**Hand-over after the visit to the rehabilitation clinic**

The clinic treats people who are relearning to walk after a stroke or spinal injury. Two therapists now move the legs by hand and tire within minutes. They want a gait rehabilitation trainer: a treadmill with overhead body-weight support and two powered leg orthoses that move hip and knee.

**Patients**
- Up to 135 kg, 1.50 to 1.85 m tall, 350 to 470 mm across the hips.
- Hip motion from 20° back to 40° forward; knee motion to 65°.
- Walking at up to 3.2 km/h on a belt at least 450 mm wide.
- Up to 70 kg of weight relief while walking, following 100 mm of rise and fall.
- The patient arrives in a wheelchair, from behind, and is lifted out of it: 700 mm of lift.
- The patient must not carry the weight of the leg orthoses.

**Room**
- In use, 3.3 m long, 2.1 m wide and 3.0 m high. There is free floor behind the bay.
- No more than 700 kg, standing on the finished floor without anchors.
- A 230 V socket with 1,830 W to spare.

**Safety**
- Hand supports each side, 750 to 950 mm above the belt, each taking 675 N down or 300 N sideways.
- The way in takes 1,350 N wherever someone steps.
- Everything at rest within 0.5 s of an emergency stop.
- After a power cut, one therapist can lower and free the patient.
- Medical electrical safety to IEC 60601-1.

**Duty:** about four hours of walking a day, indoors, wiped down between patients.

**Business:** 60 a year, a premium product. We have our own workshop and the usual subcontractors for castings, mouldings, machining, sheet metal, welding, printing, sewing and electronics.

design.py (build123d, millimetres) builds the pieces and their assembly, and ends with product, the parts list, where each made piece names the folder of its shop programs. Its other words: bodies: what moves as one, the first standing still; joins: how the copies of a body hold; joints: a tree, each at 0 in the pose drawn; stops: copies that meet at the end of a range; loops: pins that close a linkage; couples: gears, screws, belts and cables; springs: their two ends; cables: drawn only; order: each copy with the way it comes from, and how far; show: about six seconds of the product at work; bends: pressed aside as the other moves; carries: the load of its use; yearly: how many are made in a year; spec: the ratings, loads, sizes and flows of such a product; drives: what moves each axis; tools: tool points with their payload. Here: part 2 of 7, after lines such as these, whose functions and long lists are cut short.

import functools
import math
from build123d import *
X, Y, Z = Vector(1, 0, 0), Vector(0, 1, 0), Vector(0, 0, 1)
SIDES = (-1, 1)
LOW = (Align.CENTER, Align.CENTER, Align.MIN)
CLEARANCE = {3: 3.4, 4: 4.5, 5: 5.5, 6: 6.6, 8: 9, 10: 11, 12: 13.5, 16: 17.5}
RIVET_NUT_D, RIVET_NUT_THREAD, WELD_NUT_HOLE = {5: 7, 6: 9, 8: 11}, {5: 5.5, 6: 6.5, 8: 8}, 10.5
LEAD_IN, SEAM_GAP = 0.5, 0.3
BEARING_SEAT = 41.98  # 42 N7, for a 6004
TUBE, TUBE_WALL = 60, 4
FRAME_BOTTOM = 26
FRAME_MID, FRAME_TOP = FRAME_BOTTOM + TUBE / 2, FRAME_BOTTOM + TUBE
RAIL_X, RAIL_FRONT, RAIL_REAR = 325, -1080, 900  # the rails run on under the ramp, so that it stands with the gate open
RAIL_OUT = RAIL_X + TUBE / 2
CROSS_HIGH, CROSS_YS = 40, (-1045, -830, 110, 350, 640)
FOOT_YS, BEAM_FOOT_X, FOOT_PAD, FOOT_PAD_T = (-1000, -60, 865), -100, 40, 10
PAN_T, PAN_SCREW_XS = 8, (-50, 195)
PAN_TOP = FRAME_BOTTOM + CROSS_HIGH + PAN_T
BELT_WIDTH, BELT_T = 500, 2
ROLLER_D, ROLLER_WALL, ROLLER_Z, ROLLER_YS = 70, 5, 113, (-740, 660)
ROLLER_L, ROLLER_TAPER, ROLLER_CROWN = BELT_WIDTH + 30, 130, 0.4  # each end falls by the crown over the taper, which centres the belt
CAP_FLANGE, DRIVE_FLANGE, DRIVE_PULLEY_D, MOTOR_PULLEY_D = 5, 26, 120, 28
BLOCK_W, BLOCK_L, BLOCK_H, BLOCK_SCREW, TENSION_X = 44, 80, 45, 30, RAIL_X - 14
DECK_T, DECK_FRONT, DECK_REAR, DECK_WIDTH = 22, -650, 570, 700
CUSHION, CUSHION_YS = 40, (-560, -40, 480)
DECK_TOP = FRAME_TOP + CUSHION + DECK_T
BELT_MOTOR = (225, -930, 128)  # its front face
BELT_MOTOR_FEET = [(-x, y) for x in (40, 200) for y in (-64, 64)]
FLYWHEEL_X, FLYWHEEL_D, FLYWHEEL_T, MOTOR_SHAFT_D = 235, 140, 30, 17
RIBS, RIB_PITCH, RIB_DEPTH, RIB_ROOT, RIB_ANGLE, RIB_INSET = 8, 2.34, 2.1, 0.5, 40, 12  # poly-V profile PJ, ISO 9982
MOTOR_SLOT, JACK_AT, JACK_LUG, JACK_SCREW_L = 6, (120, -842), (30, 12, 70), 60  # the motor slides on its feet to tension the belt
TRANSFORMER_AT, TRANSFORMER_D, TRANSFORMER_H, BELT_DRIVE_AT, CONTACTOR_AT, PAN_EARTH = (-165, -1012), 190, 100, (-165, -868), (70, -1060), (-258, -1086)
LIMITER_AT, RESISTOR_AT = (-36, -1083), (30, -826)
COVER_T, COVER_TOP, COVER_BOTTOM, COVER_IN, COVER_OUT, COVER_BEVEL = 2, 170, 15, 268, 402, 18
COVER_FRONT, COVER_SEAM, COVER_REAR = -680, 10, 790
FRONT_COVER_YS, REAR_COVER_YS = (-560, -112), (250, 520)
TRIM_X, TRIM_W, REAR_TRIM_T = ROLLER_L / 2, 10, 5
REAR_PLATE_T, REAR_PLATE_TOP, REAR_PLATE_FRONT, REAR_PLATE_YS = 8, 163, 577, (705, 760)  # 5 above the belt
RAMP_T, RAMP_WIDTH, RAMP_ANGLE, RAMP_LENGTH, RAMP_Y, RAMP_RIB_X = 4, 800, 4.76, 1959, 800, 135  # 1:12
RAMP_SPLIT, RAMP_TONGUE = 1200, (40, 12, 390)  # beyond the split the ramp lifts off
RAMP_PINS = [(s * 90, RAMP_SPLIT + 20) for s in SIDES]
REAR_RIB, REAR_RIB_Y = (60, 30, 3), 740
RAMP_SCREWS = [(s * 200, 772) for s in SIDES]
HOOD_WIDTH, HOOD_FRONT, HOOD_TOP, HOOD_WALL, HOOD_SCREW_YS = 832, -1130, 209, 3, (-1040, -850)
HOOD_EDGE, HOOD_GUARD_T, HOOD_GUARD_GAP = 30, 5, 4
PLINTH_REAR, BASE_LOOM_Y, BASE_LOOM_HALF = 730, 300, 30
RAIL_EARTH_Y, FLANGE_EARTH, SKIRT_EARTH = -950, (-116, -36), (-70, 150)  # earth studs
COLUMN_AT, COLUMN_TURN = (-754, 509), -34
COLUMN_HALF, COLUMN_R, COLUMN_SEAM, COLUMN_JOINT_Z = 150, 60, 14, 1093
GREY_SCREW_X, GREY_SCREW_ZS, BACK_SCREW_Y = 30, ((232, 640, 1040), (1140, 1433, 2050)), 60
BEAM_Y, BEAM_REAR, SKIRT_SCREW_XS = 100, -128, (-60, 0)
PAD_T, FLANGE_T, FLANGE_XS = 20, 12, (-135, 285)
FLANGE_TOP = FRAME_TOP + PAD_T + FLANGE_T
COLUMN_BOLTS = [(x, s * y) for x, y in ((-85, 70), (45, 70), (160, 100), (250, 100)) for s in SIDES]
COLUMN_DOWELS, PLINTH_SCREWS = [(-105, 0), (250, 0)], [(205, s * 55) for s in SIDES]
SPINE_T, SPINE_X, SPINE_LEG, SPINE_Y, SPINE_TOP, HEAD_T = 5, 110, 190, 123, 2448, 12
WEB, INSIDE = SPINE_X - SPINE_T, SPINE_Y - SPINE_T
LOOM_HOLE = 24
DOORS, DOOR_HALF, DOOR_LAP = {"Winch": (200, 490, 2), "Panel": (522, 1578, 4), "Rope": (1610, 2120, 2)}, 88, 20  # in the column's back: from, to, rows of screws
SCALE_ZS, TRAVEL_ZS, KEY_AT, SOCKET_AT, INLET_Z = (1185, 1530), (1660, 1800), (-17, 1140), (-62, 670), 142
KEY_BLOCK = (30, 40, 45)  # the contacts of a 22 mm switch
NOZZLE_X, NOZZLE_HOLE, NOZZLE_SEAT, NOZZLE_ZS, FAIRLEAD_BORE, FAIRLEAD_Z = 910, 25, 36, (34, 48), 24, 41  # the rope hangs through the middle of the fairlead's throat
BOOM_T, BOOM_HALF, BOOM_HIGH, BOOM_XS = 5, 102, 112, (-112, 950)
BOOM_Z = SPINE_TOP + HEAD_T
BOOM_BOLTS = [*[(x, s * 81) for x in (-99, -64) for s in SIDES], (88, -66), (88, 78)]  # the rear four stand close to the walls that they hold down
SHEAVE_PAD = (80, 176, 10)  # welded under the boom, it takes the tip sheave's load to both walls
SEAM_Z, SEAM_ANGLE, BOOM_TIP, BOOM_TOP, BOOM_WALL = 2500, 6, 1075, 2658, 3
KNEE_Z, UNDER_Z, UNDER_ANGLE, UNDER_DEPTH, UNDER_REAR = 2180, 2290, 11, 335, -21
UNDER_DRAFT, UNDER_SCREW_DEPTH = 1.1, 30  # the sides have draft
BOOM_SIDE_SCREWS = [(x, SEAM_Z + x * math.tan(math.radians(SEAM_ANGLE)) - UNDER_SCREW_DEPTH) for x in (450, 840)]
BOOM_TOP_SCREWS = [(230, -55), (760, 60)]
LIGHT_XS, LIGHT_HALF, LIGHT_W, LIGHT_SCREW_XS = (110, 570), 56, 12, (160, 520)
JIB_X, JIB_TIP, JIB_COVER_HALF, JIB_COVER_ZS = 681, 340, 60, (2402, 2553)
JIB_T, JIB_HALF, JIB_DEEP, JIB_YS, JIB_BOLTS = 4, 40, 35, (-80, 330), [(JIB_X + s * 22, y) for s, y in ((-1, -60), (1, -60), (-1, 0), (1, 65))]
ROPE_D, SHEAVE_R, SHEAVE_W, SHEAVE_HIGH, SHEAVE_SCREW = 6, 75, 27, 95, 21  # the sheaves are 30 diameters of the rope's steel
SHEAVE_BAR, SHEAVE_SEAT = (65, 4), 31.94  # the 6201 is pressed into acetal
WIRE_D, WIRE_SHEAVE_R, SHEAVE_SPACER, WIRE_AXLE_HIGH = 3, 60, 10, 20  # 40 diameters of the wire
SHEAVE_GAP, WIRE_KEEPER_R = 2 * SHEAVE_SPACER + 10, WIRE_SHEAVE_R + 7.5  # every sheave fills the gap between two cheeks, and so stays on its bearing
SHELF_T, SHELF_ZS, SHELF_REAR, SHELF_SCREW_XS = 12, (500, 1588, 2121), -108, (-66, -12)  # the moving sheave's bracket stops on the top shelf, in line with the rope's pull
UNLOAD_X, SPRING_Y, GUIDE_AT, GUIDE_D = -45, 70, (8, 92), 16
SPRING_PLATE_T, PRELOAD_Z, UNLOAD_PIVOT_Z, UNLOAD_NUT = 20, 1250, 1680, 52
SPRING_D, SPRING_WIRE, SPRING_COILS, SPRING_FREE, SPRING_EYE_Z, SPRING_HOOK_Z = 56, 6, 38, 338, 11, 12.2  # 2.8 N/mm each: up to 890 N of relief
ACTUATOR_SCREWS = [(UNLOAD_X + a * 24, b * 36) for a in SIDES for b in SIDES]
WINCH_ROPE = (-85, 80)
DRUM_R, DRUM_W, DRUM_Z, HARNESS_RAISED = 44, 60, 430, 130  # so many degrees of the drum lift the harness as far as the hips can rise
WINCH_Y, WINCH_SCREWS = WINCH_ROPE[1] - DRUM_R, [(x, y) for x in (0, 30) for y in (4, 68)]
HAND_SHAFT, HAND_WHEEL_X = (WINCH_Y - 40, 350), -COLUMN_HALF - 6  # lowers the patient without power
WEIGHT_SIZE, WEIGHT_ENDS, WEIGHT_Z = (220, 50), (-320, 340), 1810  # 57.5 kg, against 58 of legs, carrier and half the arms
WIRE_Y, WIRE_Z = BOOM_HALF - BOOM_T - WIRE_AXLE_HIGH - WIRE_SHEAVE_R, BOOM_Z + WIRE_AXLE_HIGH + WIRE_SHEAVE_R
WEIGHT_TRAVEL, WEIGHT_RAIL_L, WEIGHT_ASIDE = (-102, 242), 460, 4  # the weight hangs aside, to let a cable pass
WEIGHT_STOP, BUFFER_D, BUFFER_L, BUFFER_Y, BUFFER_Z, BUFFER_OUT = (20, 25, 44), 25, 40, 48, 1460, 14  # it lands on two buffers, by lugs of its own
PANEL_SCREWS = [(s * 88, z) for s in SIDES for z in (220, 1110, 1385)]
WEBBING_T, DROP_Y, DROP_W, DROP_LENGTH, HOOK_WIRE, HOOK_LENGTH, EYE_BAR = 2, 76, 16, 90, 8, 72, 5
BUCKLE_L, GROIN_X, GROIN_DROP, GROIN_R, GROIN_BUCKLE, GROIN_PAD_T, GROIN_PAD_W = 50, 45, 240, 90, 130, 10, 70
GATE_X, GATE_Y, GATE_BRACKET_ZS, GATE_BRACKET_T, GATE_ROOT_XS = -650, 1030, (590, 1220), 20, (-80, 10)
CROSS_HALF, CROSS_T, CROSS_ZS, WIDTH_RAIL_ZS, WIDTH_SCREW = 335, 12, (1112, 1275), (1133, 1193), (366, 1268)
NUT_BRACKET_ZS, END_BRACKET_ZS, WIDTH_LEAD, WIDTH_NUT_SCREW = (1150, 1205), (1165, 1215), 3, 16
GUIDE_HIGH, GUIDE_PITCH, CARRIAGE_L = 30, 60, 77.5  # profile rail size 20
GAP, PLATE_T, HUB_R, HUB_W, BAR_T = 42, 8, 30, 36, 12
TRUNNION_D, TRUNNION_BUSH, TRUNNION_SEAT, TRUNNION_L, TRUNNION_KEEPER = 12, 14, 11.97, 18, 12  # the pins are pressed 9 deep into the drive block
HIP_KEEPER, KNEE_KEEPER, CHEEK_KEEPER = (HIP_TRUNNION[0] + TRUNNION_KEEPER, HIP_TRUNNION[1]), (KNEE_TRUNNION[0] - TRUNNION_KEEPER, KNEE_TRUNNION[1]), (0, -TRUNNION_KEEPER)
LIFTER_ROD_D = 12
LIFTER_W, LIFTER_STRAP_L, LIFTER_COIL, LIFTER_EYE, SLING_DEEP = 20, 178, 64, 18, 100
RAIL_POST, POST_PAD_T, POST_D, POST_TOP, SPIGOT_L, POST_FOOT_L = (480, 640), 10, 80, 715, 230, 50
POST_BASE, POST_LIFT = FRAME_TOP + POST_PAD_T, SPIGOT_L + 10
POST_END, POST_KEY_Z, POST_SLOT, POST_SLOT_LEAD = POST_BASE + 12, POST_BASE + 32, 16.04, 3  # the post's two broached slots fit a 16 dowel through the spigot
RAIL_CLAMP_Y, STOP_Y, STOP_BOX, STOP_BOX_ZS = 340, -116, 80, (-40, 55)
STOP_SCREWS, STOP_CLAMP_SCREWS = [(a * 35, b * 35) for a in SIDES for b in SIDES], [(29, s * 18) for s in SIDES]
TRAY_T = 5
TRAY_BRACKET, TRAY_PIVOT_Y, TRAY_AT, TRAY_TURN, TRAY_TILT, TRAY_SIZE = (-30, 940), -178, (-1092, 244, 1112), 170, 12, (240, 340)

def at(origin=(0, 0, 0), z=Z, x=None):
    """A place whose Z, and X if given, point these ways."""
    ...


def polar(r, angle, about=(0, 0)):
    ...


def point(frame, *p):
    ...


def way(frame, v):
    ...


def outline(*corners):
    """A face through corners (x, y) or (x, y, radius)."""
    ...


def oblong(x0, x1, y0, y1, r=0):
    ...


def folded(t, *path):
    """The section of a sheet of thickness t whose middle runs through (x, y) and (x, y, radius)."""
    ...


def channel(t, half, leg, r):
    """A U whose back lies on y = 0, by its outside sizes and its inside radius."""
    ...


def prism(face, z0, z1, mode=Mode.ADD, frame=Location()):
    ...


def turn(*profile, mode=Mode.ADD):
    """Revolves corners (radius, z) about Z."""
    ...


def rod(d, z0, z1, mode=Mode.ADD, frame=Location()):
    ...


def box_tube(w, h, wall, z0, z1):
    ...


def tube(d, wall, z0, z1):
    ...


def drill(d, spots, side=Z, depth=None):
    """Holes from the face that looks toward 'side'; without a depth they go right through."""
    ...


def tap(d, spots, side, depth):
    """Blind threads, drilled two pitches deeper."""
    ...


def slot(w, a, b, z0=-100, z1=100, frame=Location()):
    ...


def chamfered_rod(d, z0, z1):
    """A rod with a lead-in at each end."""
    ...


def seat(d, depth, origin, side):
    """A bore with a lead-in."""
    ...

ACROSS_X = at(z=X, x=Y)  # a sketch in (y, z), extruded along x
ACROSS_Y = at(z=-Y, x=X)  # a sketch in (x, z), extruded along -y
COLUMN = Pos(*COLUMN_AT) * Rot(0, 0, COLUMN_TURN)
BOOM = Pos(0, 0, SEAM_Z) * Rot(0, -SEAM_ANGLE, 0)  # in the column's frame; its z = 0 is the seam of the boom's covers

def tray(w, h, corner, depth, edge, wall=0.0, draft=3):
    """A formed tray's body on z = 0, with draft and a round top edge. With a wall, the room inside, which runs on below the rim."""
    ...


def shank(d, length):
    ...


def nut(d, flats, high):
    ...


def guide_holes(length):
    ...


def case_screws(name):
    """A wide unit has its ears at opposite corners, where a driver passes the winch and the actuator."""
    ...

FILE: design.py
def make_stop_switch():
    half = STOP_BOX / 2
    with BuildPart() as switch:
        prism(oblong(-half, half, -half, half, 6), 0, 14)
        turn((0, 14), (half - 4, 14), (half - 7, 28), (0, 28))
        prism(oblong(-20, 20, -15, 15), -26, 0)  # two break contacts
        drill(CLEARANCE[4], STOP_SCREWS)
        drill(7.5, [(x, y, 14) for x, y in STOP_SCREWS], Z, 5)
        drill(22.1, [(0, 0, 28)], Z, 30)
    return switch.part


def make_stop_mushroom():
    with BuildPart() as mushroom:
        turn((0, 4), (11, 4), (11, 34), (45, 34), (45, 71, 36), (0, 71))
    return mushroom.part


def make_twin_lead_screw():
    with BuildPart() as screw:
        rod(12, 1 - CROSS_HALF, CROSS_HALF - 1)
        rod(8, -CROSS_HALF - 36, CROSS_HALF + 12)
        prism(oblong(3.5, 5, -4, 4), -CROSS_HALF - 36, -CROSS_HALF - 15, Mode.SUBTRACT)
    return screw.part


def make_lead_nut():
    with BuildPart() as part:
        rod(20, -25, 0)
        prism(oblong(-12, 12, -22, 22, 8), 0, 5)
        drill(12.1, [(0, 0)])
        drill(CLEARANCE[4], [(0, s * WIDTH_NUT_SCREW) for s in SIDES])
    return part.part


def make_handwheel():
    with BuildPart() as wheel:
        turn((4, 0), (12, 0), (12, 16), (33, 20), (33, 16), (44, 16, 5), (44, 30, 5), (33, 30), (33, 25), (4, 22))
        drill(16, [polar(22, 60 + 120 * k) for k in range(3)])
        rod(14, 29, 62, frame=Pos(0, 37.5))
        drill(4, [(12, 0, 8)], X, 9.5)
    return wheel.part


def make_rope_terminal():
    with BuildPart() as terminal:
        turn((0, -66), (6, -66), (6, 0), (9, 0), (9, 4), (5.5, 12), (5.5, 30), (ROPE_D / 2, 30), (ROPE_D / 2, 5), (0, 5))
    return terminal.part


def make_hanger_plug():
    with BuildPart() as plug:
        prism(oblong(-30, 30, -20, 20, 4), 0, 5)
        fillet(plug.edges().group_by(Axis.Z)[-1], 3)
        box_tube(56, 36, 1.5, -6, 0)
    return plug.part


def make_bar_plug():
    with BuildPart() as plug:
        turn((0, 0), (8.5, 0), (8.5, -8), (9.7, -8), (10.3, -6), (10.3, -2), (9.9, -1.5), (9.9, 0), (12.4, 0), (12.4, 3, 2), (0, 3))
    return plug.part


def grommet(wall):
    r = LOOM_HOLE / 2
    turn((r - 2, -wall - 3), (r - 0.5, -wall - 3), (r + 0.5, -wall - 0.6), (r + 0.5, -wall - 0.1), (r - 0.1, -wall - 0.1), (r - 0.1, 0), (r + 2.5, 0), (r + 2.5, 2, 1), (r - 2, 2, 1.5))


def make_spine_grommet():
    with BuildPart() as part:
        grommet(SPINE_T)
    return part.part


def make_cover_grommet():
    with BuildPart() as part:
        grommet(COVER_T)
    return part.part


def make_cuff_nut():
    with BuildPart() as part:
        nut(5, 8, 4.7)
    return part.part


def make_cuff_stud():
    """As pressed in, with its head flush with z = 0; the ribs under the head are left off"""
    with BuildPart() as stud:
        shank(5, CUFF_STUD_L)
        turn((0, 0), (2.5 + LEAD_IN, 0), (2.5, -LEAD_IN), (0, -LEAD_IN))
    return stud.part


def make_earth_washer():
    with BuildPart() as washer:
        tube(10, 2.35, 0, 0.6)
    return washer.part


def make_earth_lug():
    with BuildPart() as lug:
        rod(10, 0, 0.8)
        prism(oblong(-2, 2, -10, 0), 0, 0.8)
        rod(5.6, 8, 17, frame=Pos(0, 0, 2.8) * ACROSS_Y)
        drill(5.3, [(0, 0)])
        drill(4, [(0, -17, 2.8)], -Y, 8)
    return lug.part


def cam_eye(width, high, frame):
    """A cam buckle in XY that rises by 'high': the webbing turns round the bar at the origin, and the cam bears on it there."""
    r, half = EYE_BAR / 2, width / 2 + 0.05
    prism(oblong(-half - 4, half + 4, -r - 2, high + r, 3), -r, r, frame=frame)
    prism(oblong(-half, half, -r - 3, high - r), -r, r, Mode.SUBTRACT, frame)
    rod(EYE_BAR - 0.1, -half, half, frame=frame * ACROSS_X)
    rod(EYE_BAR + 1, -half, half, frame=frame * Pos(0, EYE_BAR + WEBBING_T + 0.55) * ACROSS_X)


HOOK_DROP = HOOK_LENGTH + 24


def make_snap_hook():
    """Hangs along -Y from its upper bar, which lies along Z; the lower eye stands square to it."""
    half, r, side = DROP_W / 2 + 0.05, HOOK_WIRE / 2, at(z=X, x=-Z)
    with BuildPart() as hook:
        prism(outline((-half - 7, 6, 5), (-half - 7, -14, 20), (-22, -HOOK_LENGTH, 18), (22, -HOOK_LENGTH, 18), (half + 7, -14, 20), (half + 7, 6, 5)), -r, r, frame=side)
        prism(outline((-half, 8), (-half, -15, 20), (-14, 7 - HOOK_LENGTH, 11), (14, 7 - HOOK_LENGTH, 11), (half, -15, 20), (half, 8)), -r, r, Mode.SUBTRACT, side)
        rod(HOOK_WIRE - 0.1, -half, half)
        rod(12, 22, 44, frame=at((0, 0, 10), (0, -1, 0.13)))  # screw gate
        rod(11, HOOK_LENGTH - 3, HOOK_DROP - 12, frame=at(z=-Y))  # swivel
        cam_eye(40, 14, Pos(0, -HOOK_DROP))
    return hook.part


def buckle(width, length, back):
    """The webbing runs along Y, and lies between z = -WEBBING_T and 0."""
    prism(oblong(-width / 2 - 4, width / 2 + 4, -length / 2, length / 2, 3), 0, 6)
    for s in SIDES:
        prism(oblong(s * width / 2, s * (width / 2 + 4), 3 - length / 2, length / 2 - 3), -WEBBING_T - back, 0)
    if back:
        prism(oblong(-width / 2, width / 2, -3, 3), -WEBBING_T - back, -WEBBING_T)
    prism(oblong(2 - width / 2, width / 2 - 2, 3 - length / 2, -3, 1.5), 0, 6, Mode.SUBTRACT)


def make_strap_buckle():
    with BuildPart() as part:
        buckle(40, 26, 2)
    return part.part


def make_harness_buckle():
    """Its halves part at the two side catches. The webbing is sewn round the bar at y = BUCKLE_L, and drawn tight round the one at the origin."""
    with BuildPart() as part:
        cam_eye(40, 14, Location())
        cam_eye(40, 14, Pos(0, BUCKLE_L) * Rot(0, 0, 180))
        prism(oblong(-22, 22, 14, BUCKLE_L - 14, 3), -4, 4)
        prism(oblong(-26, 26, BUCKLE_L / 2 - 6, BUCKLE_L / 2 + 6, 3), -2, 2)
    return part.part


def make_strap_adjuster():
    with BuildPart() as part:
        buckle(LIFTER_W, 24, 2)
    return part.part


def make_strap_stop():
    r = LIFTER_ROD_D / 2
    with BuildPart() as clip:
        turn((r, 0), (r + 4, 0), (r + 4, 1.3), (r + 3.6, 1.3), (r + 3.6, 0.4), (r + 0.4, 0.4), (r + 0.4, 1.3), (r, 1.3))
    return clip.part


def make_lifter_spring():
    """Hangs along -Y from its upper eye, whose bar lies along Z; the lower bar lies along X."""
    down = at(z=-Y)
    with BuildPart() as spring:
        rod(16, LIFTER_EYE - 5, LIFTER_EYE + LIFTER_COIL + 5, frame=down)
        rod(12, LIFTER_EYE + 2, LIFTER_EYE + LIFTER_COIL - 2, Mode.SUBTRACT, down)
        slot(1, (0, -LIFTER_EYE - 4), (0, 4 - LIFTER_EYE - LIFTER_COIL))
        cam_eye(LIFTER_W, LIFTER_EYE - 4, at(z=X, x=Z))
        cam_eye(LIFTER_W, LIFTER_EYE - 4, Pos(0, -LIFTER_COIL - 2 * LIFTER_EYE))
    return spring.part


def make_laptop():
    """The front faces +X."""
    deep, wide = TRAY_SIZE[0] / 2 - 6, TRAY_SIZE[1] / 2 - 6
    with BuildPart() as laptop:
        prism(oblong(-deep, deep, -wide, wide, 8), 0, 16)
        prism(oblong(-92, 18, -142, 142, 3), 14, 16, Mode.SUBTRACT)
        with Locations((-37, 0, 14)):
            with GridLocations(18, 20, 6, 14):
                Box(15, 17, 1.6, align=LOW)
        prism(oblong(34, 100, -52, 52, 3), 15.4, 16, Mode.SUBTRACT)
        lid = Pos(3 - deep, 0, 10) * Rot(0, -2 * TRAY_TILT, 0) * ACROSS_X
        prism(oblong(-wide, wide, 0, 228, 6), -3, 4, frame=lid)
        prism(oblong(8 - wide, wide - 8, 22, 218), 3.4, 4, Mode.SUBTRACT, lid)
    return laptop.part


def make_handset():
    with BuildPart() as handset:
        prism(outline((-22, -150, 14), (22, -150, 14), (32, 10, 14), (-32, 10, 14)), 0, 22)
        fillet(handset.edges().group_by(Axis.Z)[-1], 6)
        for x, y in [(x, y) for x in (-15, 0, 15) for y in (-14, -36)]:
            rod(11, 22, 23.5, frame=Pos(x, y))
        rod(10, 0, 18, frame=at((0, -149, 11), -Y))
        prism(outline((0, 0), (3, 0), (3, -TRAY_T - 3, 2), (-16, -TRAY_T - 3), (-16, -TRAY_T), (0, -TRAY_T)), -15, 15, frame=ACROSS_X)  # clip
    return handset.part

# ---------------------------------------------------------------- Base and treadmill

def make_base_rail():
    top = [(0, TUBE / 2, y) for y in CUSHION_YS] + [(0, TUBE / 2, y + s * BLOCK_SCREW) for y in ROLLER_YS for s in SIDES]
    with BuildPart() as rail:
        box_tube(TUBE, TUBE, TUBE_WALL, RAIL_FRONT, RAIL_REAR)
        drill(RIVET_NUT_D[8], top, Y, TUBE_WALL)
        drill(5, [(0, TUBE / 2, y) for y in (*HOOD_SCREW_YS, RAIL_EARTH_Y)], Y, TUBE_WALL)
        drill(CLEARANCE[10], [(0, -TUBE / 2, y) for y in FOOT_YS], -Y, TUBE_WALL)
        drill(5, [(0, 0, y) for y in REAR_PLATE_YS], X)
    return rail.part


def make_cross_member():
    with BuildPart() as member:
        box_tube(TUBE, CROSS_HIGH, TUBE_WALL, TUBE / 2 - RAIL_X, RAIL_X - TUBE / 2)
        drill(RIVET_NUT_D[6], [(0, CROSS_HIGH / 2, x) for x in PAN_SCREW_XS], Y, TUBE_WALL)
    return member.part


def beam_end(y):
    """Where a line along the boom, y beside the column's middle, meets the right rail."""
    a = math.radians(COLUMN_TURN)
    return (-RAIL_OUT - COLUMN_AT[0] + y * math.sin(a)) / math.cos(a)


def column_beam(side):
    box_tube(TUBE, TUBE, TUBE_WALL, BEAM_REAR, 700)
    split(bisect_by=Plane((0, 0, beam_end(side * BEAM_Y)), z_dir=(-math.sin(math.radians(COLUMN_TURN)), 0, math.cos(math.radians(COLUMN_TURN)))), keep=Keep.BOTTOM)
    drill(CLEARANCE[10], [(0, -TUBE / 2, BEAM_FOOT_X)], -Y, TUBE_WALL)
    drill(5, [(side * TUBE / 2, 0, x) for x in SKIRT_SCREW_XS], X * side, TUBE_WALL)


def make_front_beam():
    with BuildPart() as beam:
        column_beam(-1)
    return beam.part


def make_rear_beam():
    with BuildPart() as beam:
        column_beam(1)
    return beam.part


def make_foot_pad():
    with BuildPart() as pad:
        prism(oblong(-FOOT_PAD / 2, FOOT_PAD / 2, -FOOT_PAD / 2, FOOT_PAD / 2, 5), 0, FOOT_PAD_T)
        drill(10, [(0, 0)])
    return pad.part


def make_cover_boss():  # carries a side cover, which the therapist stands on
    length = COVER_OUT - COVER_T - RAIL_OUT
    with BuildPart() as boss:
        rod(22, 0, length)
        tap(5, [(0, 0, length)], Z, 12)
    return boss.part


def make_column_pad():
    with BuildPart() as pad:
        prism(oblong(*FLANGE_XS, -140, 140, 50), 0, PAD_T)
        drill(16, COLUMN_BOLTS)
        drill(10, COLUMN_DOWELS)
        drill(44, [(-20, 0)])
    return pad.part


def make_post_outrigger():
    with BuildPart() as outrigger:
        box_tube(TUBE, TUBE, TUBE_WALL, RAIL_OUT, RAIL_POST[0] + 60)
    return outrigger.part


POST_PAD_SCREWS = [(0, s * 62) for s in SIDES]


def make_post_pad():
    with BuildPart() as pad:
        prism(oblong(-50, 50, -72, 72, 15), 0, POST_PAD_T)
        drill(5, POST_PAD_SCREWS)
    return pad.part


def make_post_spigot():
    with BuildPart() as spigot:
        tube(POST_D - 5, 5, 0, SPIGOT_L)
        drill(16, [(0, 0, POST_KEY_Z - POST_BASE)], X)
    return spigot.part


def make_axle_block():
    """X runs along the belt, Y up from the rail, Z outward."""
    high = ROLLER_Z - FRAME_TOP
    with BuildPart() as block:
        prism(oblong(-BLOCK_L / 2, BLOCK_L / 2, 0, BLOCK_H, 2), -BLOCK_W / 2, BLOCK_W / 2)
        slot(20.1, (-7, high), (7, high))
        drill(CLEARANCE[8], [(s * BLOCK_SCREW, 0, 0) for s in SIDES], Y)
        drill(CLEARANCE[8], [(0, high, TENSION_X - RAIL_X)], X)
    return block.part


def make_roller_axle():
    with BuildPart() as axle:
        chamfered_rod(20, -RAIL_X - 15, RAIL_X + 15)
        drill(8, [(0, 0, s * TENSION_X) for s in SIDES], X)
    return axle.part


def make_roller_tube():
    r, half = ROLLER_D / 2, ROLLER_L / 2
    with BuildPart() as roller:
        turn((r - ROLLER_WALL, -half), (r - ROLLER_CROWN, -half), (r, ROLLER_TAPER - half), (r, half - ROLLER_TAPER), (r - ROLLER_CROWN, half), (r - ROLLER_WALL, half))
    return roller.part


def rib_places(middle):
    return [middle + (k - (RIBS - 1) / 2) * RIB_PITCH for k in range(RIBS)]


def rib_grooves(d, middle):
    root, mouth = RIB_ROOT / 2, RIB_ROOT / 2 + RIB_DEPTH * math.tan(math.radians(RIB_ANGLE / 2))
    for z in rib_places(middle):
        turn((d / 2 - RIB_DEPTH, z - root), (d / 2, z - mouth), (d / 2, z + mouth), (d / 2 - RIB_DEPTH, z + root), mode=Mode.SUBTRACT)


def roller_cap(d, flange):
    r = ROLLER_D / 2 - ROLLER_WALL - 0.1
    turn((18, -25), (r - 1, -25), (r, -24), (r, 0), (d / 2, 0), (d / 2, flange - LEAD_IN), (d / 2 - LEAD_IN, flange), (18, flange))
    seat(BEARING_SEAT, flange - CAP_FLANGE + 12, (0, 0, flange), Z)


def make_roller_cap():
    with BuildPart() as cap:
        roller_cap(ROLLER_D - 2 * ROLLER_CROWN, CAP_FLANGE)
    return cap.part


def make_roller_pulley():
    with BuildPart() as pulley:
        roller_cap(DRIVE_PULLEY_D, DRIVE_FLANGE)
        rib_grooves(DRIVE_PULLEY_D, DRIVE_FLANGE - RIB_INSET)
    return pulley.part


def sleeve(d, bore, length):
    turn((bore / 2 + 0.3, 0), (d / 2 - 0.3, 0), (d / 2, 0.3), (d / 2, length - 0.3), (d / 2 - 0.3, length), (bore / 2 + 0.3, length), (bore / 2, length - 0.3), (bore / 2, 0.3))


def make_roller_spacer():
    with BuildPart() as spacer:
        sleeve(26, 20.2, RAIL_X - BLOCK_W / 2 - ROLLER_L / 2 - CAP_FLANGE)
    return spacer.part


def make_roller_distance_tube():
    half = ROLLER_L / 2 + CAP_FLANGE - 12
    with BuildPart() as part:
        tube(25, 2, -half, half)
    return part.part


def make_deck():
    with BuildPart() as deck:
        prism(oblong(-DECK_WIDTH / 2, DECK_WIDTH / 2, DECK_FRONT, DECK_REAR, 10), 0, DECK_T)
        drill(CLEARANCE[8], [(s * RAIL_X, y) for s in SIDES for y in CUSHION_YS])
    return deck.part


FLYWHEEL_L = ROLLER_L / 2 + DRIVE_FLANGE - FLYWHEEL_X


def make_flywheel():
    with BuildPart() as wheel:
        turn((MOTOR_SHAFT_D / 2, 0), (FLYWHEEL_D / 2 - 1, 0), (FLYWHEEL_D / 2, 1), (FLYWHEEL_D / 2, FLYWHEEL_T - 13), (FLYWHEEL_D / 2 - 1, FLYWHEEL_T - 12), (20, FLYWHEEL_T - 12), (20, FLYWHEEL_T + 2),
             (MOTOR_PULLEY_D / 2, FLYWHEEL_T + 2), (MOTOR_PULLEY_D / 2, FLYWHEEL_L - LEAD_IN), (MOTOR_PULLEY_D / 2 - LEAD_IN, FLYWHEEL_L), (MOTOR_SHAFT_D / 2, FLYWHEEL_L))
        drill(6, [(20, 0, FLYWHEEL_T - 5)], X, 13)
        rib_grooves(MOTOR_PULLEY_D, FLYWHEEL_L - RIB_INSET)
    return wheel.part


PAN_UNITS = {"Belt motor drive": BELT_DRIVE_AT, "Belt contactor": CONTACTOR_AT, "Inrush limiter": LIMITER_AT, "Braking resistor": RESISTOR_AT}


def make_motor_pan():
    with BuildPart() as pan:
        prism(oblong(-275, BELT_MOTOR[0] + 2, CROSS_YS[0] - 70, CROSS_YS[1] + 25, 8), 0, PAN_T)
        drill(CLEARANCE[6], [(x, y) for x in PAN_SCREW_XS for y in CROSS_YS[:2]])
        drill(8, [(BELT_MOTOR[0] + x, BELT_MOTOR[1] + y) for x, y in BELT_MOTOR_FEET] + [TRANSFORMER_AT])
        drill(5, [(x + along, y) for name, (x, y) in PAN_UNITS.items() for _, along in case_screws(name)] + [PAN_EARTH])
    return pan.part


def make_jack_lug():
    w, t, high = JACK_LUG
    with BuildPart() as lug:
        prism(oblong(-w / 2, w / 2, -t / 2, t / 2), 0, high)
        drill(8, [(0, 0, BELT_MOTOR[2] - PAN_TOP)], Y)
    return lug.part


def side_cover(length, screws):
    out, top, r = COVER_OUT - COVER_T / 2, COVER_TOP - COVER_T / 2, 2 * COVER_T
    prism(folded(COVER_T, (COVER_IN, top), (out - COVER_BEVEL, top, r), (out, top - COVER_BEVEL, r), (out, COVER_BOTTOM)), 0, length)
    drill(CLEARANCE[5], [(0, FRAME_MID, z) for z in screws], X)


def cover_notch(z, half):
    prism(oblong(0, FRAME_TOP + 4, z - half, z + half, 4), 380, 420, Mode.SUBTRACT, ACROSS_X)


def make_front_side_cover():
    with BuildPart() as cover:
        side_cover(COVER_SEAM - 2 - COVER_FRONT, [y - COVER_FRONT for y in FRONT_COVER_YS])
    return cover.part


def make_left_side_cover():
    with BuildPart() as cover:
        side_cover(COVER_REAR - COVER_SEAM, [COVER_REAR - y for y in REAR_COVER_YS])
        cover_notch(COVER_REAR - RAIL_POST[1], 33)
    return cover.part


def make_right_side_cover():
    with BuildPart() as cover:
        side_cover(COVER_REAR - COVER_SEAM, [y - COVER_SEAM for y in REAR_COVER_YS])
        cover_notch(RAIL_POST[1] - COVER_SEAM, 33)
        cover_notch(BASE_LOOM_Y - COVER_SEAM, BASE_LOOM_HALF)
        for s in SIDES:
            cover_notch(point(COLUMN, beam_end(s * BEAM_Y) - (COVER_OUT - RAIL_OUT) / math.cos(math.radians(COLUMN_TURN)), s * BEAM_Y).Y - COVER_SEAM, 42)
    return cover.part


def make_cover_end():
    out, top = COVER_OUT - COVER_T - 0.2, COVER_TOP - COVER_T - 0.2
    with BuildPart() as end:
        prism(outline((COVER_IN, COVER_BOTTOM, 2), (out, COVER_BOTTOM), (out, top - COVER_BEVEL + 0.6, 3), (out - COVER_BEVEL + 0.6, top, 3), (COVER_IN, top)), 0, COVER_T)
        prism(oblong(RAIL_X - TUBE / 2 - 2, RAIL_OUT + 2, 0, FRAME_TOP + 2, 2), 0, COVER_T, Mode.SUBTRACT)
        drill(11, [(TENSION_X, ROLLER_Z)])  # a key reaches the belt's tension screw from behind, once the ramp is off
    return end.part


def make_belt_trim():
    with BuildPart() as trim:
        prism(oblong(0, DECK_REAR - DECK_FRONT, 0, COVER_TOP - COVER_T - DECK_TOP), 0, TRIM_W)
    return trim.part


def make_rear_trim():
    with BuildPart() as trim:
        prism(oblong(-TRIM_X, TRIM_X, 0, REAR_PLATE_T - 1, 1), 0, REAR_TRIM_T)
    return trim.part


def make_rear_plate():
    """Its top lies on y = 0, its flanges point to +Y, and Z runs rearward."""
    with BuildPart() as plate:
        prism(channel(REAR_PLATE_T, RAIL_OUT + REAR_PLATE_T, REAR_PLATE_TOP - FRAME_BOTTOM - 10, 12), REAR_PLATE_FRONT, COVER_REAR - 4)
        prism(oblong(REAR_PLATE_TOP - FRAME_TOP, 200, 0, RAIL_POST[1] + 40, 4), -400, 400, Mode.SUBTRACT, ACROSS_X)  # here the flanges stand on the outriggers
        drill(CLEARANCE[5], [(0, REAR_PLATE_TOP - FRAME_MID, y) for y in REAR_PLATE_YS], X)
        drill(6, [(x, 0, y) for x, y in RAMP_SCREWS], Y)
    return plate.part


def make_rear_rib():
    with BuildPart() as rib:
        box_tube(*REAR_RIB, 12 - RAIL_OUT, RAIL_OUT - 12)
    return rib.part


RAMP = Pos(0, RAMP_Y, REAR_PLATE_TOP + RAMP_T) * Rot(-RAMP_ANGLE, 0, 0)


def make_ramp():
    """The tread lies on z = 0 and runs down along Y."""
    level, mid = RAMP.inverse(), -RAMP_T / 2
    land = point(level, 0, RAMP_SCREWS[0][1] - 14, REAR_PLATE_TOP - mid)
    with BuildPart() as ramp:
        prism(channel(RAMP_T, RAMP_WIDTH / 2, 180, 4), 14, RAMP_SPLIT, frame=at(z=Y, x=X))
        prism(oblong(-500, 500, 0, 2000), -200, 0, Mode.SUBTRACT, level)
        prism(folded(RAMP_T, (land.Y, land.Z), (mid * -math.tan(math.radians(RAMP_ANGLE / 2)), mid, 4 - mid), (15, mid)), -BELT_WIDTH / 2, BELT_WIDTH / 2, frame=ACROSS_X)
        drill(CLEARANCE[6], [point(level, x, y, REAR_PLATE_TOP + RAMP_T) for x, y in RAMP_SCREWS], way(level, Z), 5)
    return ramp.part


def make_ramp_tongue():
    """Welded under the ramp's rear edge, it carries the end that lifts off."""
    reach, t, half = RAMP_TONGUE
    with BuildPart() as tongue:
        prism(oblong(-half, half, RAMP_SPLIT - reach, RAMP_SPLIT + reach, 5), -RAMP_T - t, -RAMP_T)
        drill(10, RAMP_PINS)
    return tongue.part


def make_ramp_rib():
    """Stands on the floor under the tread and, with its lower end, under the tongue."""
    reach, low = RAMP_TONGUE[0], -RAMP_T - RAMP_TONGUE[1]
    top = [point(RAMP, 0, *p) for p in ((RAMP_SPLIT + reach, low), (RAMP_SPLIT - reach - 1, low), (RAMP_SPLIT - reach - 1, -RAMP_T), (20, -RAMP_T))]
    with BuildPart() as rib:
        prism(outline((top[-1].Y, 0, 3), (top[0].Y, 0), *[(p.Y, p.Z) for p in top]), 0, RAMP_T)
    return rib.part


def make_ramp_end():
    """Lies on the tongue and on its own ribs; the slot is for a hand."""
    with BuildPart() as end:
        prism(oblong(-RAMP_WIDTH / 2, RAMP_WIDTH / 2, RAMP_SPLIT + 1, RAMP_LENGTH), -RAMP_T, 0)
        drill(CLEARANCE[10], RAMP_PINS)
        slot(30, (-45, RAMP_SPLIT + 100), (45, RAMP_SPLIT + 100))
    return end.part


def make_ramp_end_rib():
    top, toe = point(RAMP, 0, RAMP_SPLIT + RAMP_TONGUE[0] + 2, -RAMP_T), point(RAMP, 0, RAMP_LENGTH - 90, -RAMP_T)
    with BuildPart() as rib:
        prism(outline((top.Y, 0, 3), (toe.Y, 0), (toe.Y, toe.Z), (top.Y, top.Z)), 0, RAMP_T)
    return rib.part


HOOD_RUN_ON = 70  # the formed tray's rear wall lies this far behind the trim


def hood_body(wall=0.0):
    return tray(HOOD_WIDTH, COVER_FRONT - HOOD_FRONT + HOOD_RUN_ON, 80, HOOD_TOP - COVER_BOTTOM, HOOD_EDGE, wall)


HOOD_Y = (HOOD_FRONT + COVER_FRONT + HOOD_RUN_ON) / 2
HOOD_SCREWS = [(s * RAIL_X, y) for s in SIDES for y in HOOD_SCREW_YS]


def make_motor_hood():
    with BuildPart() as hood:
        add(hood_body())
        add(hood_body(HOOD_WALL), mode=Mode.SUBTRACT)
        split(bisect_by=Plane((0, COVER_FRONT - 1 - HOOD_Y, 0), z_dir=Y), keep=Keep.BOTTOM)
        drill(CLEARANCE[5], [(x, y - HOOD_Y) for x, y in HOOD_SCREWS])
    return hood.part


def make_hood_guard():  # keeps fingers and straps from the drive
    low, top = ROLLER_Z + ROLLER_D / 2 + BELT_T + HOOD_GUARD_GAP, HOOD_TOP - HOOD_WALL
    foot, head = [HOOD_WIDTH / 2 - HOOD_WALL - 0.7 - (z - COVER_BOTTOM) * math.tan(math.radians(3)) for z in (low, top)]
    with BuildPart() as guard:
        prism(outline((-foot, low, 2), (foot, low, 2), (head, top, HOOD_EDGE - HOOD_WALL), (-head, top, HOOD_EDGE - HOOD_WALL)), 0, HOOD_GUARD_T)
    return guard.part


def plinth_corners(inset):
    """From the rail along the plinth's front, and from the column's far side back to the rail; in the column's frame."""
    back, half, x = COLUMN.inverse(), COLUMN_HALF - inset, -COVER_OUT - 2
    front = beam_end(-half) + (x + RAIL_OUT) / math.cos(math.radians(COLUMN_TURN))
    rear = [point(back, *p) for p in ((-RAIL_POST[0] - 65, PLINTH_REAR - inset), (x, PLINTH_REAR - inset))]
    return (front, -half), (COLUMN_SEAM + 10, half), (rear[0].X, rear[0].Y), (rear[1].X, rear[1].Y)


def make_plinth_skirt():
    front, side, corner, rear = plinth_corners(COVER_T / 2)
    half, r = COLUMN_HALF - COVER_T / 2, COLUMN_R - COVER_T / 2
    with BuildPart() as skirt:
        prism(folded(COVER_T, front, (-half, -half, r), (-half, half, r), (*side, 20), (*corner, 40), rear), COVER_BOTTOM, COVER_TOP - COVER_T)
        for s in SIDES:
            drill(CLEARANCE[5], [(x, s * COLUMN_HALF, FRAME_MID) for x in SKIRT_SCREW_XS], Y * s, 4)
        drill(CLEARANCE[5], [(-COLUMN_HALF, *SKIRT_EARTH)], -X, 4)
        prism(oblong(-23.7, 23.7, INLET_Z - 13.7, INLET_Z + 13.7), -160, -140, Mode.SUBTRACT, ACROSS_X)
    return skirt.part


def make_plinth_top():
    front, side, corner, rear = plinth_corners(0)
    post = point(COLUMN.inverse(), -RAIL_POST[0], RAIL_POST[1])
    near, grow = SPINE_Y + 2, Vector(*polar(1, -COLUMN_TURN))
    with BuildPart() as top:
        prism(outline((front[0] + 1, front[1]), (rear[0] + grow.X, rear[1] + grow.Y), (*corner, 40), side, (COLUMN_SEAM, COLUMN_HALF), (COLUMN_SEAM, near), (SPINE_X + 2, near, 8), (SPINE_X + 2, -near, 8), (COLUMN_SEAM, -near), (COLUMN_SEAM, -COLUMN_HALF)), 0, COVER_T)
        drill(POST_D + 2, [(post.X, post.Y)])
        drill(CLEARANCE[5], PLINTH_SCREWS)
    return top.part


POST_HOUSING_WALL, POST_HOUSING_RUN_ON = 4, 20


def post_housing_body(wall=0.0):
    return tray(176 + 2 * POST_HOUSING_RUN_ON, 200, 28, COVER_TOP - COVER_BOTTOM, 12, wall).moved(Pos(-POST_HOUSING_RUN_ON, 0))


def make_post_housing():
    with BuildPart() as housing:
        add(post_housing_body())
        add(post_housing_body(POST_HOUSING_WALL), mode=Mode.SUBTRACT)
        split(bisect_by=Plane((COVER_OUT + 1 - RAIL_POST[0], 0, 0), z_dir=X))
        drill(POST_D + 2, [(0, 0)])
        drill(CLEARANCE[5], POST_PAD_SCREWS)
    return housing.part


# ---------------------------------------------------------------- Column and boom

def make_column_flange():
    with BuildPart() as flange:
        prism(oblong(*FLANGE_XS, -140, 140, 50), 0, FLANGE_T)
        drill(CLEARANCE[16], COLUMN_BOLTS)
        drill(10, COLUMN_DOWELS)
        drill(5, [*PLINTH_SCREWS, FLANGE_EARTH])
        drill(44, [(-20, 0)])
    return flange.part


WEIGHT_X = WEB - GUIDE_HIGH - WEIGHT_SIZE[1] / 2

WIRE_TOP = (WEIGHT_X + WIRE_SHEAVE_R, BOOM_Z + BOOM_T + WIRE_AXLE_HIGH)
WIRE_SLOT = oblong(-WIRE_SHEAVE_R - 6, WIRE_SHEAVE_R + 6, -SHEAVE_GAP / 2, SHEAVE_GAP / 2, 4)  # where a wire sheave passes the wall that its cheeks stand on
WEIGHT_RAIL_Z = WEIGHT_Z + (sum(WEIGHT_TRAVEL) - BUFFER_L) / 2
TRAY_BOLT_ZS = [TRAY_BRACKET[1] + s * 20 for s in SIDES]
GATE_LOOM_X, GATE_LOOM_Z, CONSOLE_LOOM_AT = -35, 645, (-60, 860)
LOOM_EXITS = [(GATE_LOOM_X, 1, GATE_LOOM_Z), (CONSOLE_LOOM_AT[0], -1, CONSOLE_LOOM_AT[1] - 3)]


def pointer_slots():
    """For the pointers of the springs' preload and of the unloading travel."""
    for low, high in (SCALE_ZS, TRAVEL_ZS):
        slot(10, (UNLOAD_X, low - 5), (UNLOAD_X, high), 0, 200, ACROSS_Y)


def make_spine():
    with BuildPart() as spine:
        prism(channel(SPINE_T, SPINE_Y, SPINE_LEG, 8), FLANGE_TOP, SPINE_TOP, frame=Pos(SPINE_X, 0) * Rot(0, 0, 90))
        drill(CLEARANCE[8], [(x, 0, z + SHELF_T / 2) for x in SHELF_SCREW_XS for z in SHELF_ZS], Y)
        drill(5, [(GREY_SCREW_X, 0, z) for zs in GREY_SCREW_ZS for z in zs], Y)
        drill(5, [(0, y, z) for y, z in PANEL_SCREWS] + [(0, 0, WEIGHT_RAIL_Z + z) for z in guide_holes(WEIGHT_RAIL_L)], X)
        prism(WIRE_SLOT, 0, 200, Mode.SUBTRACT, at((0, WIRE_Y, WIRE_TOP[1]), X, Z))
        for x, s, z in LOOM_EXITS:
            drill(LOOM_HOLE, [(x, s * SPINE_Y, z)], Y * s, SPINE_T)
        drill(WELD_NUT_HOLE, [(TRAY_BRACKET[0] + s * 15, -SPINE_Y, z) for s, z in zip(SIDES, TRAY_BOLT_ZS)], -Y, SPINE_T)
        prism(oblong(*[s * (size / 2 + 3) for size in KEY_BLOCK[:2] for s in SIDES], 4), 0, 200, Mode.SUBTRACT, Pos(KEY_AT[0], 0, KEY_AT[1]) * ACROSS_Y)
        drill(16, [(SOCKET_AT[0], -SPINE_Y, SOCKET_AT[1])], -Y, SPINE_T)
        pointer_slots()
    return spine.part


def make_weight_stop():
    t, out, wide = WEIGHT_STOP
    with BuildPart() as block:
        prism(oblong(0, t, 0, out), -wide / 2, wide / 2)
        drill(6, [(0, BUFFER_OUT, 0)], X)
    return block.part


def make_gate_doubler():  # spreads the gate's moments over the spine's leg, and runs on past the winch shelf, which ties that leg to the other
    with BuildPart() as doubler:
        prism(oblong(*GATE_ROOT_XS, SHELF_ZS[0] - 40, GATE_BRACKET_ZS[1] + 70, 5), 0, GATE_BRACKET_T)
        drill(16, [(x, SHELF_ZS[0] + SHELF_T / 2) for x in SHELF_SCREW_XS])  # for the heads of the shelf's screws
        drill(LOOM_HOLE + 8, [(GATE_LOOM_X, GATE_LOOM_Z)])
    return doubler.part


# Fixed rope sheaves on the boom: where the middle stands, and the way that the rope passes over
WINCH_RISE = Vector(WINCH_ROPE[0], math.sqrt(4 * SHEAVE_R ** 2 - (UNLOAD_X - WINCH_ROPE[0]) ** 2) - SHEAVE_R)
TACKLE = [Vector(UNLOAD_X, s * SHEAVE_R) for s in SIDES]  # the two falls of the moving sheave
ROPE_ACROSS, ROPE_OUT = (TACKLE[0] - WINCH_RISE).normalized(), (X * NOZZLE_X - TACKLE[1]).normalized()
TOP_SHEAVES = [(tuple(p + v * (s * SHEAVE_R))[:2], v) for p, v, s in ((WINCH_RISE, ROPE_ACROSS, 1), (TACKLE[1], -ROPE_OUT, -1), (X * NOZZLE_X, ROPE_OUT, -1))]
ROPE_HOLES = [(p.X, p.Y) for p in (WINCH_RISE, *TACKLE)]
SHEAVE_SCREWS = [[(x + s * SHEAVE_SCREW * v.X, y + s * SHEAVE_SCREW * v.Y) for s in SIDES] for (x, y), v in TOP_SHEAVES]
BOOM_LOOM = (86, -36)
JIB_TURN, JIB_DROP = (JIB_X - WIRE_SHEAVE_R, WIRE_Y + WIRE_SHEAVE_R), (JIB_TIP - WIRE_SHEAVE_R, WIRE_Z - WIRE_SHEAVE_R)


def make_spine_head():
    with BuildPart() as head:
        prism(oblong(-SPINE_X - 5, SPINE_X + 7, -SPINE_Y - 7, SPINE_Y + 7, 16), 0, HEAD_T)
        drill(12, BOOM_BOLTS)
        drill(8, SHEAVE_SCREWS[0] + SHEAVE_SCREWS[1])
        drill(14, ROPE_HOLES + [BOOM_LOOM])
        prism(WIRE_SLOT, 0, HEAD_T, Mode.SUBTRACT, Pos(WIRE_TOP[0], WIRE_Y))
    return head.part


def make_boom():
    with BuildPart() as boom:
        prism(channel(BOOM_T, BOOM_HALF, BOOM_HIGH, 6), *BOOM_XS, frame=ACROSS_X)
        drill(CLEARANCE[12], BOOM_BOLTS)
        drill(14, ROPE_HOLES + [BOOM_LOOM])
        drill(30, [(NOZZLE_X, 0)])
        prism(WIRE_SLOT, 0, BOOM_T, Mode.SUBTRACT, Pos(WIRE_TOP[0], WIRE_Y))
        prism(WIRE_SLOT, 0, 200, Mode.SUBTRACT, at((JIB_TURN[0], 0, WIRE_Z - BOOM_Z), Y, X))
        root = TOP_SHEAVES[1][0][0] + 2
        slot(30, (root, SHEAVE_HIGH + BOOM_T), (root, 200), -200, 0, ACROSS_Y)  # for the root sheave's axle
        drill(CLEARANCE[8], sum(SHEAVE_SCREWS, JIB_BOLTS))
        drill(5, BOOM_TOP_SCREWS)
        drill(5, [(x, 0, z - BOOM_Z) for x, z in BOOM_SIDE_SCREWS], Y)
    return boom.part


def make_sheave_pad():
    (length, width, t), ((middle, _), _) = SHEAVE_PAD, TOP_SHEAVES[2]
    with BuildPart() as pad:
        prism(oblong(middle - length / 2, middle + length / 2, -width / 2, width / 2, 8), 0, t)
        drill(8, SHEAVE_SCREWS[2])
    return pad.part


JIB_COVER_SCREWS = [(JIB_X + s * 22, 192 + s * 15) for s in SIDES]


def make_jib():
    with BuildPart() as jib:
        prism(channel(JIB_T, JIB_HALF, JIB_DEEP, JIB_T), *JIB_YS, frame=at((JIB_X, 0, BOOM_Z), Y, X))
        prism(WIRE_SLOT, -JIB_T, 0, Mode.SUBTRACT, at((JIB_X, JIB_DROP[0], BOOM_Z), Z, Y))
        drill(WELD_NUT_HOLE, JIB_BOLTS)
        drill(5, JIB_COVER_SCREWS)
    return jib.part


WIRE_KEEPER = polar(WIRE_KEEPER_R, 45)


def make_wire_cheek():
    """The axle is the origin, and the wire lies on the quarter from X to Y."""
    x, y = WIRE_KEEPER
    with BuildPart() as cheek:
        prism(outline((-25, -WIRE_AXLE_HIGH), (45, -WIRE_AXLE_HIGH), (x + 12, y + 4, 9), (x - 4, y + 13, 9), (-25, 14, 15)), 0, SHEAVE_BAR[1])
        drill(12.5, [(0, 0)])
        drill(CLEARANCE[6], [WIRE_KEEPER])
    return cheek.part


def column_half(z0, z1, facing):
    """The grey cover faces +X, the white one -X."""
    half = COLUMN_HALF
    prism(channel(COVER_T, half, half - facing * COLUMN_SEAM - 0.5, COLUMN_R - COVER_T), z0, z1, frame=Pos(facing * half, 0) * Rot(0, 0, 90 * facing))


def make_lower_column_cover():
    with BuildPart() as cover:
        column_half(COVER_TOP + 0.5, COLUMN_JOINT_Z - 1, 1)
        drill(CLEARANCE[5], [(GREY_SCREW_X, 0, z) for z in GREY_SCREW_ZS[0]], Y)
    return cover.part


def make_upper_column_cover():
    with BuildPart() as cover:
        column_half(COLUMN_JOINT_Z + 1, KNEE_Z + 50, 1)
        split(bisect_by=Plane(BOOM).offset(-UNDER_DEPTH - 1), keep=Keep.BOTTOM)
        drill(CLEARANCE[5], [(GREY_SCREW_X, 0, z) for z in GREY_SCREW_ZS[1]], Y)
    return cover.part


def door_screws(name):
    low, high, rows = DOORS[name]
    return [(s * (DOOR_HALF - DOOR_LAP / 2), round(low + 30 + k * (high - low - 60) / (rows - 1))) for s in SIDES for k in range(rows)]


def door(name):
    """X runs across the column's back, and Y up."""
    prism(oblong(-DOOR_HALF, DOOR_HALF, *DOORS[name][:2], 12), 0, COVER_T)
    drill(CLEARANCE[5], door_screws(name))


def make_winch_door():
    with BuildPart() as sheet:
        door("Winch")
        drill(16, [(-HAND_SHAFT[0], HAND_SHAFT[1])])
    return sheet.part


def make_panel_door():
    with BuildPart() as sheet:
        door("Panel")
    return sheet.part


def make_rope_door():
    with BuildPart() as sheet:
        door("Rope")
    return sheet.part


def make_back_column_cover():
    with BuildPart() as cover:
        column_half(COVER_TOP, SEAM_Z + 20, -1)
        split(bisect_by=Plane(BOOM).offset(-1), keep=Keep.BOTTOM)
        prism(oblong(UNDER_REAR - 1, 100, -200, 200), -UNDER_DEPTH - 1, 10, Mode.SUBTRACT, BOOM)
        drill(CLEARANCE[5], [(0, s * BACK_SCREW_Y, z + SHELF_T / 2) for s in SIDES for z in SHELF_ZS], X)
        for name, (low, high, _) in DOORS.items():
            prism(oblong(DOOR_LAP - DOOR_HALF, DOOR_HALF - DOOR_LAP, low + DOOR_LAP, high - DOOR_LAP, 10), -200, -100, Mode.SUBTRACT, ACROSS_X)
            drill(RIVET_NUT_D[5], [(0, y, z) for y, z in door_screws(name)], X)
        for z in GATE_BRACKET_ZS:
            prism(oblong(GATE_ROOT_XS[0] - 6, 40, z - 2, z + GATE_BRACKET_T + 2, 2), -200, 0, Mode.SUBTRACT, ACROSS_Y)
        for x, s, z in LOOM_EXITS:
            drill(LOOM_HOLE, [(x, s * COLUMN_HALF, z)], Y * s, 4)
        pointer_slots()
        prism(oblong(TRAY_BRACKET[0] - 26, TRAY_BRACKET[0] + 26, TRAY_BRACKET[1] - 36, TRAY_BRACKET[1] + 36, 1), 0, 200, Mode.SUBTRACT, ACROSS_Y)
        drill(22.3, [(KEY_AT[0], -COLUMN_HALF, KEY_AT[1])], -Y, 4)
        drill(16.3, [(SOCKET_AT[0], -COLUMN_HALF, SOCKET_AT[1])], -Y, 4)
    return cover.part


UNDERSIDE = Pos(COLUMN_HALF, 0, UNDER_Z) * Rot(0, -UNDER_ANGLE, 0)  # in the column's frame


def boom_plan(rear, wall):
    half, tip = COLUMN_HALF - wall, BOOM_TIP - wall
    return outline((rear + wall, -half, COLUMN_R - wall), (tip, -half, half - 5), (tip, half, half - 5), (rear + wall, half, COLUMN_R - wall))


@functools.cache
def boom_belly(wall=0.0):
    """The body of the boom's underside, belly up; it runs on past every trimmed edge."""
    far = point(UNDERSIDE, 1200, 0, wall)
    knee = UNDER_Z + wall / math.cos(math.radians(UNDER_ANGLE)) - wall * math.tan(math.radians(UNDER_ANGLE))
    side = outline((-400, KNEE_Z - 60), (COLUMN_HALF - wall, KNEE_Z - 60), (COLUMN_HALF - wall, knee, 100 + wall), (far.X, far.Z), (far.X, 2900), (-400, 2900))
    grow = (UNDER_SCREW_DEPTH + 15) * math.tan(math.radians(UNDER_DRAFT))
    plan = Solid.extrude_taper(-boom_plan(UNDER_REAR - 90, wall - grow).moved(Pos(0, 0, 10)), -Z * (UNDER_DEPTH + 25), UNDER_DRAFT)
    body = (plan & Solid.extrude(side.moved(BOOM.inverse() * Pos(0, 200) * ACROSS_Y), -Y * 400)).solid()
    keel = [e for e in body.edges() if e.center().X > 60 and 1 > e.center().Z > -UNDER_DEPTH - 10 and abs(e.tangent_at(0.5).Z) < 0.999 and not (e.geom_type == GeomType.LINE and abs(e.tangent_at(0.5).Y) > 0.99 and e.length > 100)]
    return body.fillet(COLUMN_R - wall, keel).rotate(Axis.X, 180)


BELLY = BOOM * Rot(180, 0, 0)
JIB_WINDOW, WIRE_HOLE = (JIB_X - JIB_HALF - 4, JIB_X + JIB_HALF + 4, BOOM_Z - JIB_DEEP - 4, BOOM_Z + 4), 12


def make_boom_underside():
    level = BELLY.inverse()
    with BuildPart() as cover:
        add(boom_belly())
        add(boom_belly(BOOM_WALL), mode=Mode.SUBTRACT)
        prism(oblong(UNDER_REAR, 1200, -200, 200), SEAM_GAP, UNDER_DEPTH, Mode.INTERSECT)
        drill(CLEARANCE[5], [point(level, x, 0, z) for x, z in BOOM_SIDE_SCREWS], Y)
        drill(NOZZLE_HOLE, [point(level * UNDERSIDE, ROPE_RUN, 0, 0)], way(level * UNDERSIDE, -Z), 10)
        drill(WIRE_HOLE, [point(level, JIB_X, COLUMN_HALF + 2, WIRE_Z)], way(level, Y), 10)
        drill(RIVET_NUT_D[5], [point(level * UNDERSIDE, x, 0, 0) for x in LIGHT_SCREW_XS], way(level * UNDERSIDE, -Z), 10)
        prism(oblong(*JIB_WINDOW, 9), -200, -100, Mode.SUBTRACT, level * ACROSS_Y)
    return cover.part


ROPE_RUN = (NOZZLE_X - COLUMN_HALF) / math.cos(math.radians(UNDER_ANGLE))
NOZZLE_RUN = ROPE_RUN - FAIRLEAD_Z * math.tan(math.radians(UNDER_ANGLE))


@functools.cache
def boom_crown(wall=0.0):
    """The body of the boom's top cover, in the seam's frame."""
    below = 10 * bool(wall)
    foot = boom_plan(-COLUMN_HALF - 1, wall - below * math.tan(math.radians(3))).moved(Pos(0, 0, -below))
    level = Plane(BOOM.inverse() * Pos(0, 0, BOOM_TOP - wall))
    body = Solid.extrude_taper(foot, Z * 220, 3).split(level, Keep.BOTTOM).solid()
    return body.fillet(38 - wall, body.faces().sort_by(Axis.Z)[-1].edges())


def make_boom_top():
    with BuildPart() as cover:
        add(boom_crown())
        add(boom_crown(BOOM_WALL), mode=Mode.SUBTRACT)
        drill(CLEARANCE[5], [point(BOOM.inverse(), x, y, BOOM_TOP) for x, y in BOOM_TOP_SCREWS], way(BOOM.inverse(), Z), 6)
    return cover.part


def light_face(inset):
    return oblong(LIGHT_XS[0] + inset, LIGHT_XS[1] - inset, inset - LIGHT_HALF, LIGHT_HALF - inset, LIGHT_HALF - inset)


def make_boom_light_ring():
    with BuildPart() as ring:
        prism(light_face(0), 0, BOOM_WALL)
        prism(light_face(LIGHT_W), 0, BOOM_WALL, Mode.SUBTRACT)
    return ring.part


def make_boom_light_cover():
    with BuildPart() as cover:
        prism(light_face(LIGHT_W + 0.5), 0, BOOM_WALL)
        drill(CLEARANCE[5], [(x, 0) for x in LIGHT_SCREW_XS])
    return cover.part


def make_rope_nozzle():
    r, (floor, tip) = NOZZLE_SEAT / 2, NOZZLE_ZS
    with BuildPart() as nozzle:
        turn((25, 0), (59, 0), (59, 10), (56, 14), (49, 14), (47, 28), (37, 34), (35, 42), (r + 2, tip), (r, tip), (r, floor + LEAD_IN), (r + LEAD_IN, floor), (25, floor))
    return nozzle.part


def make_rope_fairlead():
    """Pressed into the nozzle from above. The rope meets its round throat only past 3 degrees of sway."""
    r, throat, (floor, tip) = NOZZLE_SEAT / 2 + 0.04, FAIRLEAD_BORE / 2, NOZZLE_ZS
    top, low = FAIRLEAD_Z - 10, FAIRLEAD_Z + 10
    with BuildPart() as fairlead:
        with BuildSketch(Plane.XZ):
            with BuildLine():
                Polyline((throat + 4, top), (r + 3, top), (r + 3, floor), (r, floor), (r, low - 1), (r - 1, low), (throat + 4, low))
                ThreePointArc((throat + 4, low), (throat, FAIRLEAD_Z), (throat + 4, top))
            make_face()
        revolve(axis=Axis.Z)
    return fairlead.part


def make_jib_cover():
    """Round about the wire at its tip, with a stepped nozzle; its root follows the boom's side."""
    low, high = JIB_COVER_ZS
    with BuildPart() as cover:
        for wall, mode in ((0, Mode.ADD), (BOOM_WALL, Mode.SUBTRACT)):
            half = JIB_COVER_HALF - wall
            with BuildPart(mode=mode) as body:
                prism(outline((JIB_X - half, 0), (JIB_X + half, 0), (JIB_X + half, JIB_TIP + half, half - 4), (JIB_X - half, JIB_TIP + half, half - 4)), low + wall, high - wall)
                fillet([e for e in body.edges().filter_by(Plane.XY) if e.center().Y > 1], 24 - wall)
        nozzle = outline((0, 1), (32, 1), (32, -5, 2), (24, -7), (22, -16, 3), (15, -18), (13, -24), (0, -24))
        revolve(nozzle.moved(Pos(JIB_X, JIB_TIP, low) * Location(Plane.XZ)), axis=Axis((JIB_X, JIB_TIP, 0), Z))
        drill(18, [(JIB_X, JIB_TIP, low - 30)], -Z, 40)
        split(bisect_by=Plane((0, COLUMN_HALF - 30, 0), z_dir=Y))
        add(boom_belly().moved(Pos(0, 0.5, -0.5) * BELLY), mode=Mode.SUBTRACT)
        drill(CLEARANCE[5], [(x, y, high) for x, y in JIB_COVER_SCREWS], Z, 5)
    return cover.part


# ---------------------------------------------------------------- Weight support

GUIDES = [(GUIDE_AT[0], s * GUIDE_AT[1]) for s in SIDES]
SPRINGS = [(UNLOAD_X, s * SPRING_Y) for s in SIDES]


def shelf(front):
    prism(oblong(SHELF_REAR, front, -INSIDE, INSIDE, 3), 0, SHELF_T)
    for s in SIDES:
        tap(8, [(x, s * INSIDE, SHELF_T / 2) for x in SHELF_SCREW_XS], Y * s, 13)
    tap(5, [(SHELF_REAR, s * BACK_SCREW_Y, SHELF_T / 2) for s in SIDES], -X, 8)


def make_winch_shelf():
    with BuildPart() as plate:
        shelf(45)
        drill(CLEARANCE[8], GUIDES + WINCH_SCREWS)
        drill(6, ACTUATOR_SCREWS)
        slot(20, (SHELF_REAR - 10, WINCH_ROPE[1]), (WINCH_ROPE[0] + DRUM_W / 2 - 12, WINCH_ROPE[1]))  # the rope walks along the whole drum
    return plate.part


def make_middle_shelf():
    with BuildPart() as plate:
        shelf(23)
        drill(GUIDE_D + 0.5, GUIDES)
        drill(SPRING_D + 8, SPRINGS)
        slot(26, WINCH_ROPE, SPRINGS[1])
    return plate.part


def make_top_shelf():
    with BuildPart() as plate:
        shelf(23)
        drill(CLEARANCE[8], GUIDES)
        drill(24, ROPE_HOLES)
    return plate.part


def make_drive_cheek():
    high = UNLOAD_PIVOT_Z - SHELF_ZS[1] - SHELF_T
    with BuildPart() as cheek:
        prism(outline((-20, -high), (20, -high), (20, 20, 20), (-20, 20, 20)), 0, PLATE_T)
        drill(TRUNNION_BUSH, [(0, 0)])
        drill(5, [CHEEK_KEEPER])
    return cheek.part


def make_guide_rod():
    length = SHELF_ZS[2] - SHELF_ZS[0] - SHELF_T
    with BuildPart() as guide:
        rod(GUIDE_D, 0, length)
        tap(8, [(0, 0, 0)], -Z, 16)
        tap(8, [(0, 0, length)], Z, 16)
    return guide.part
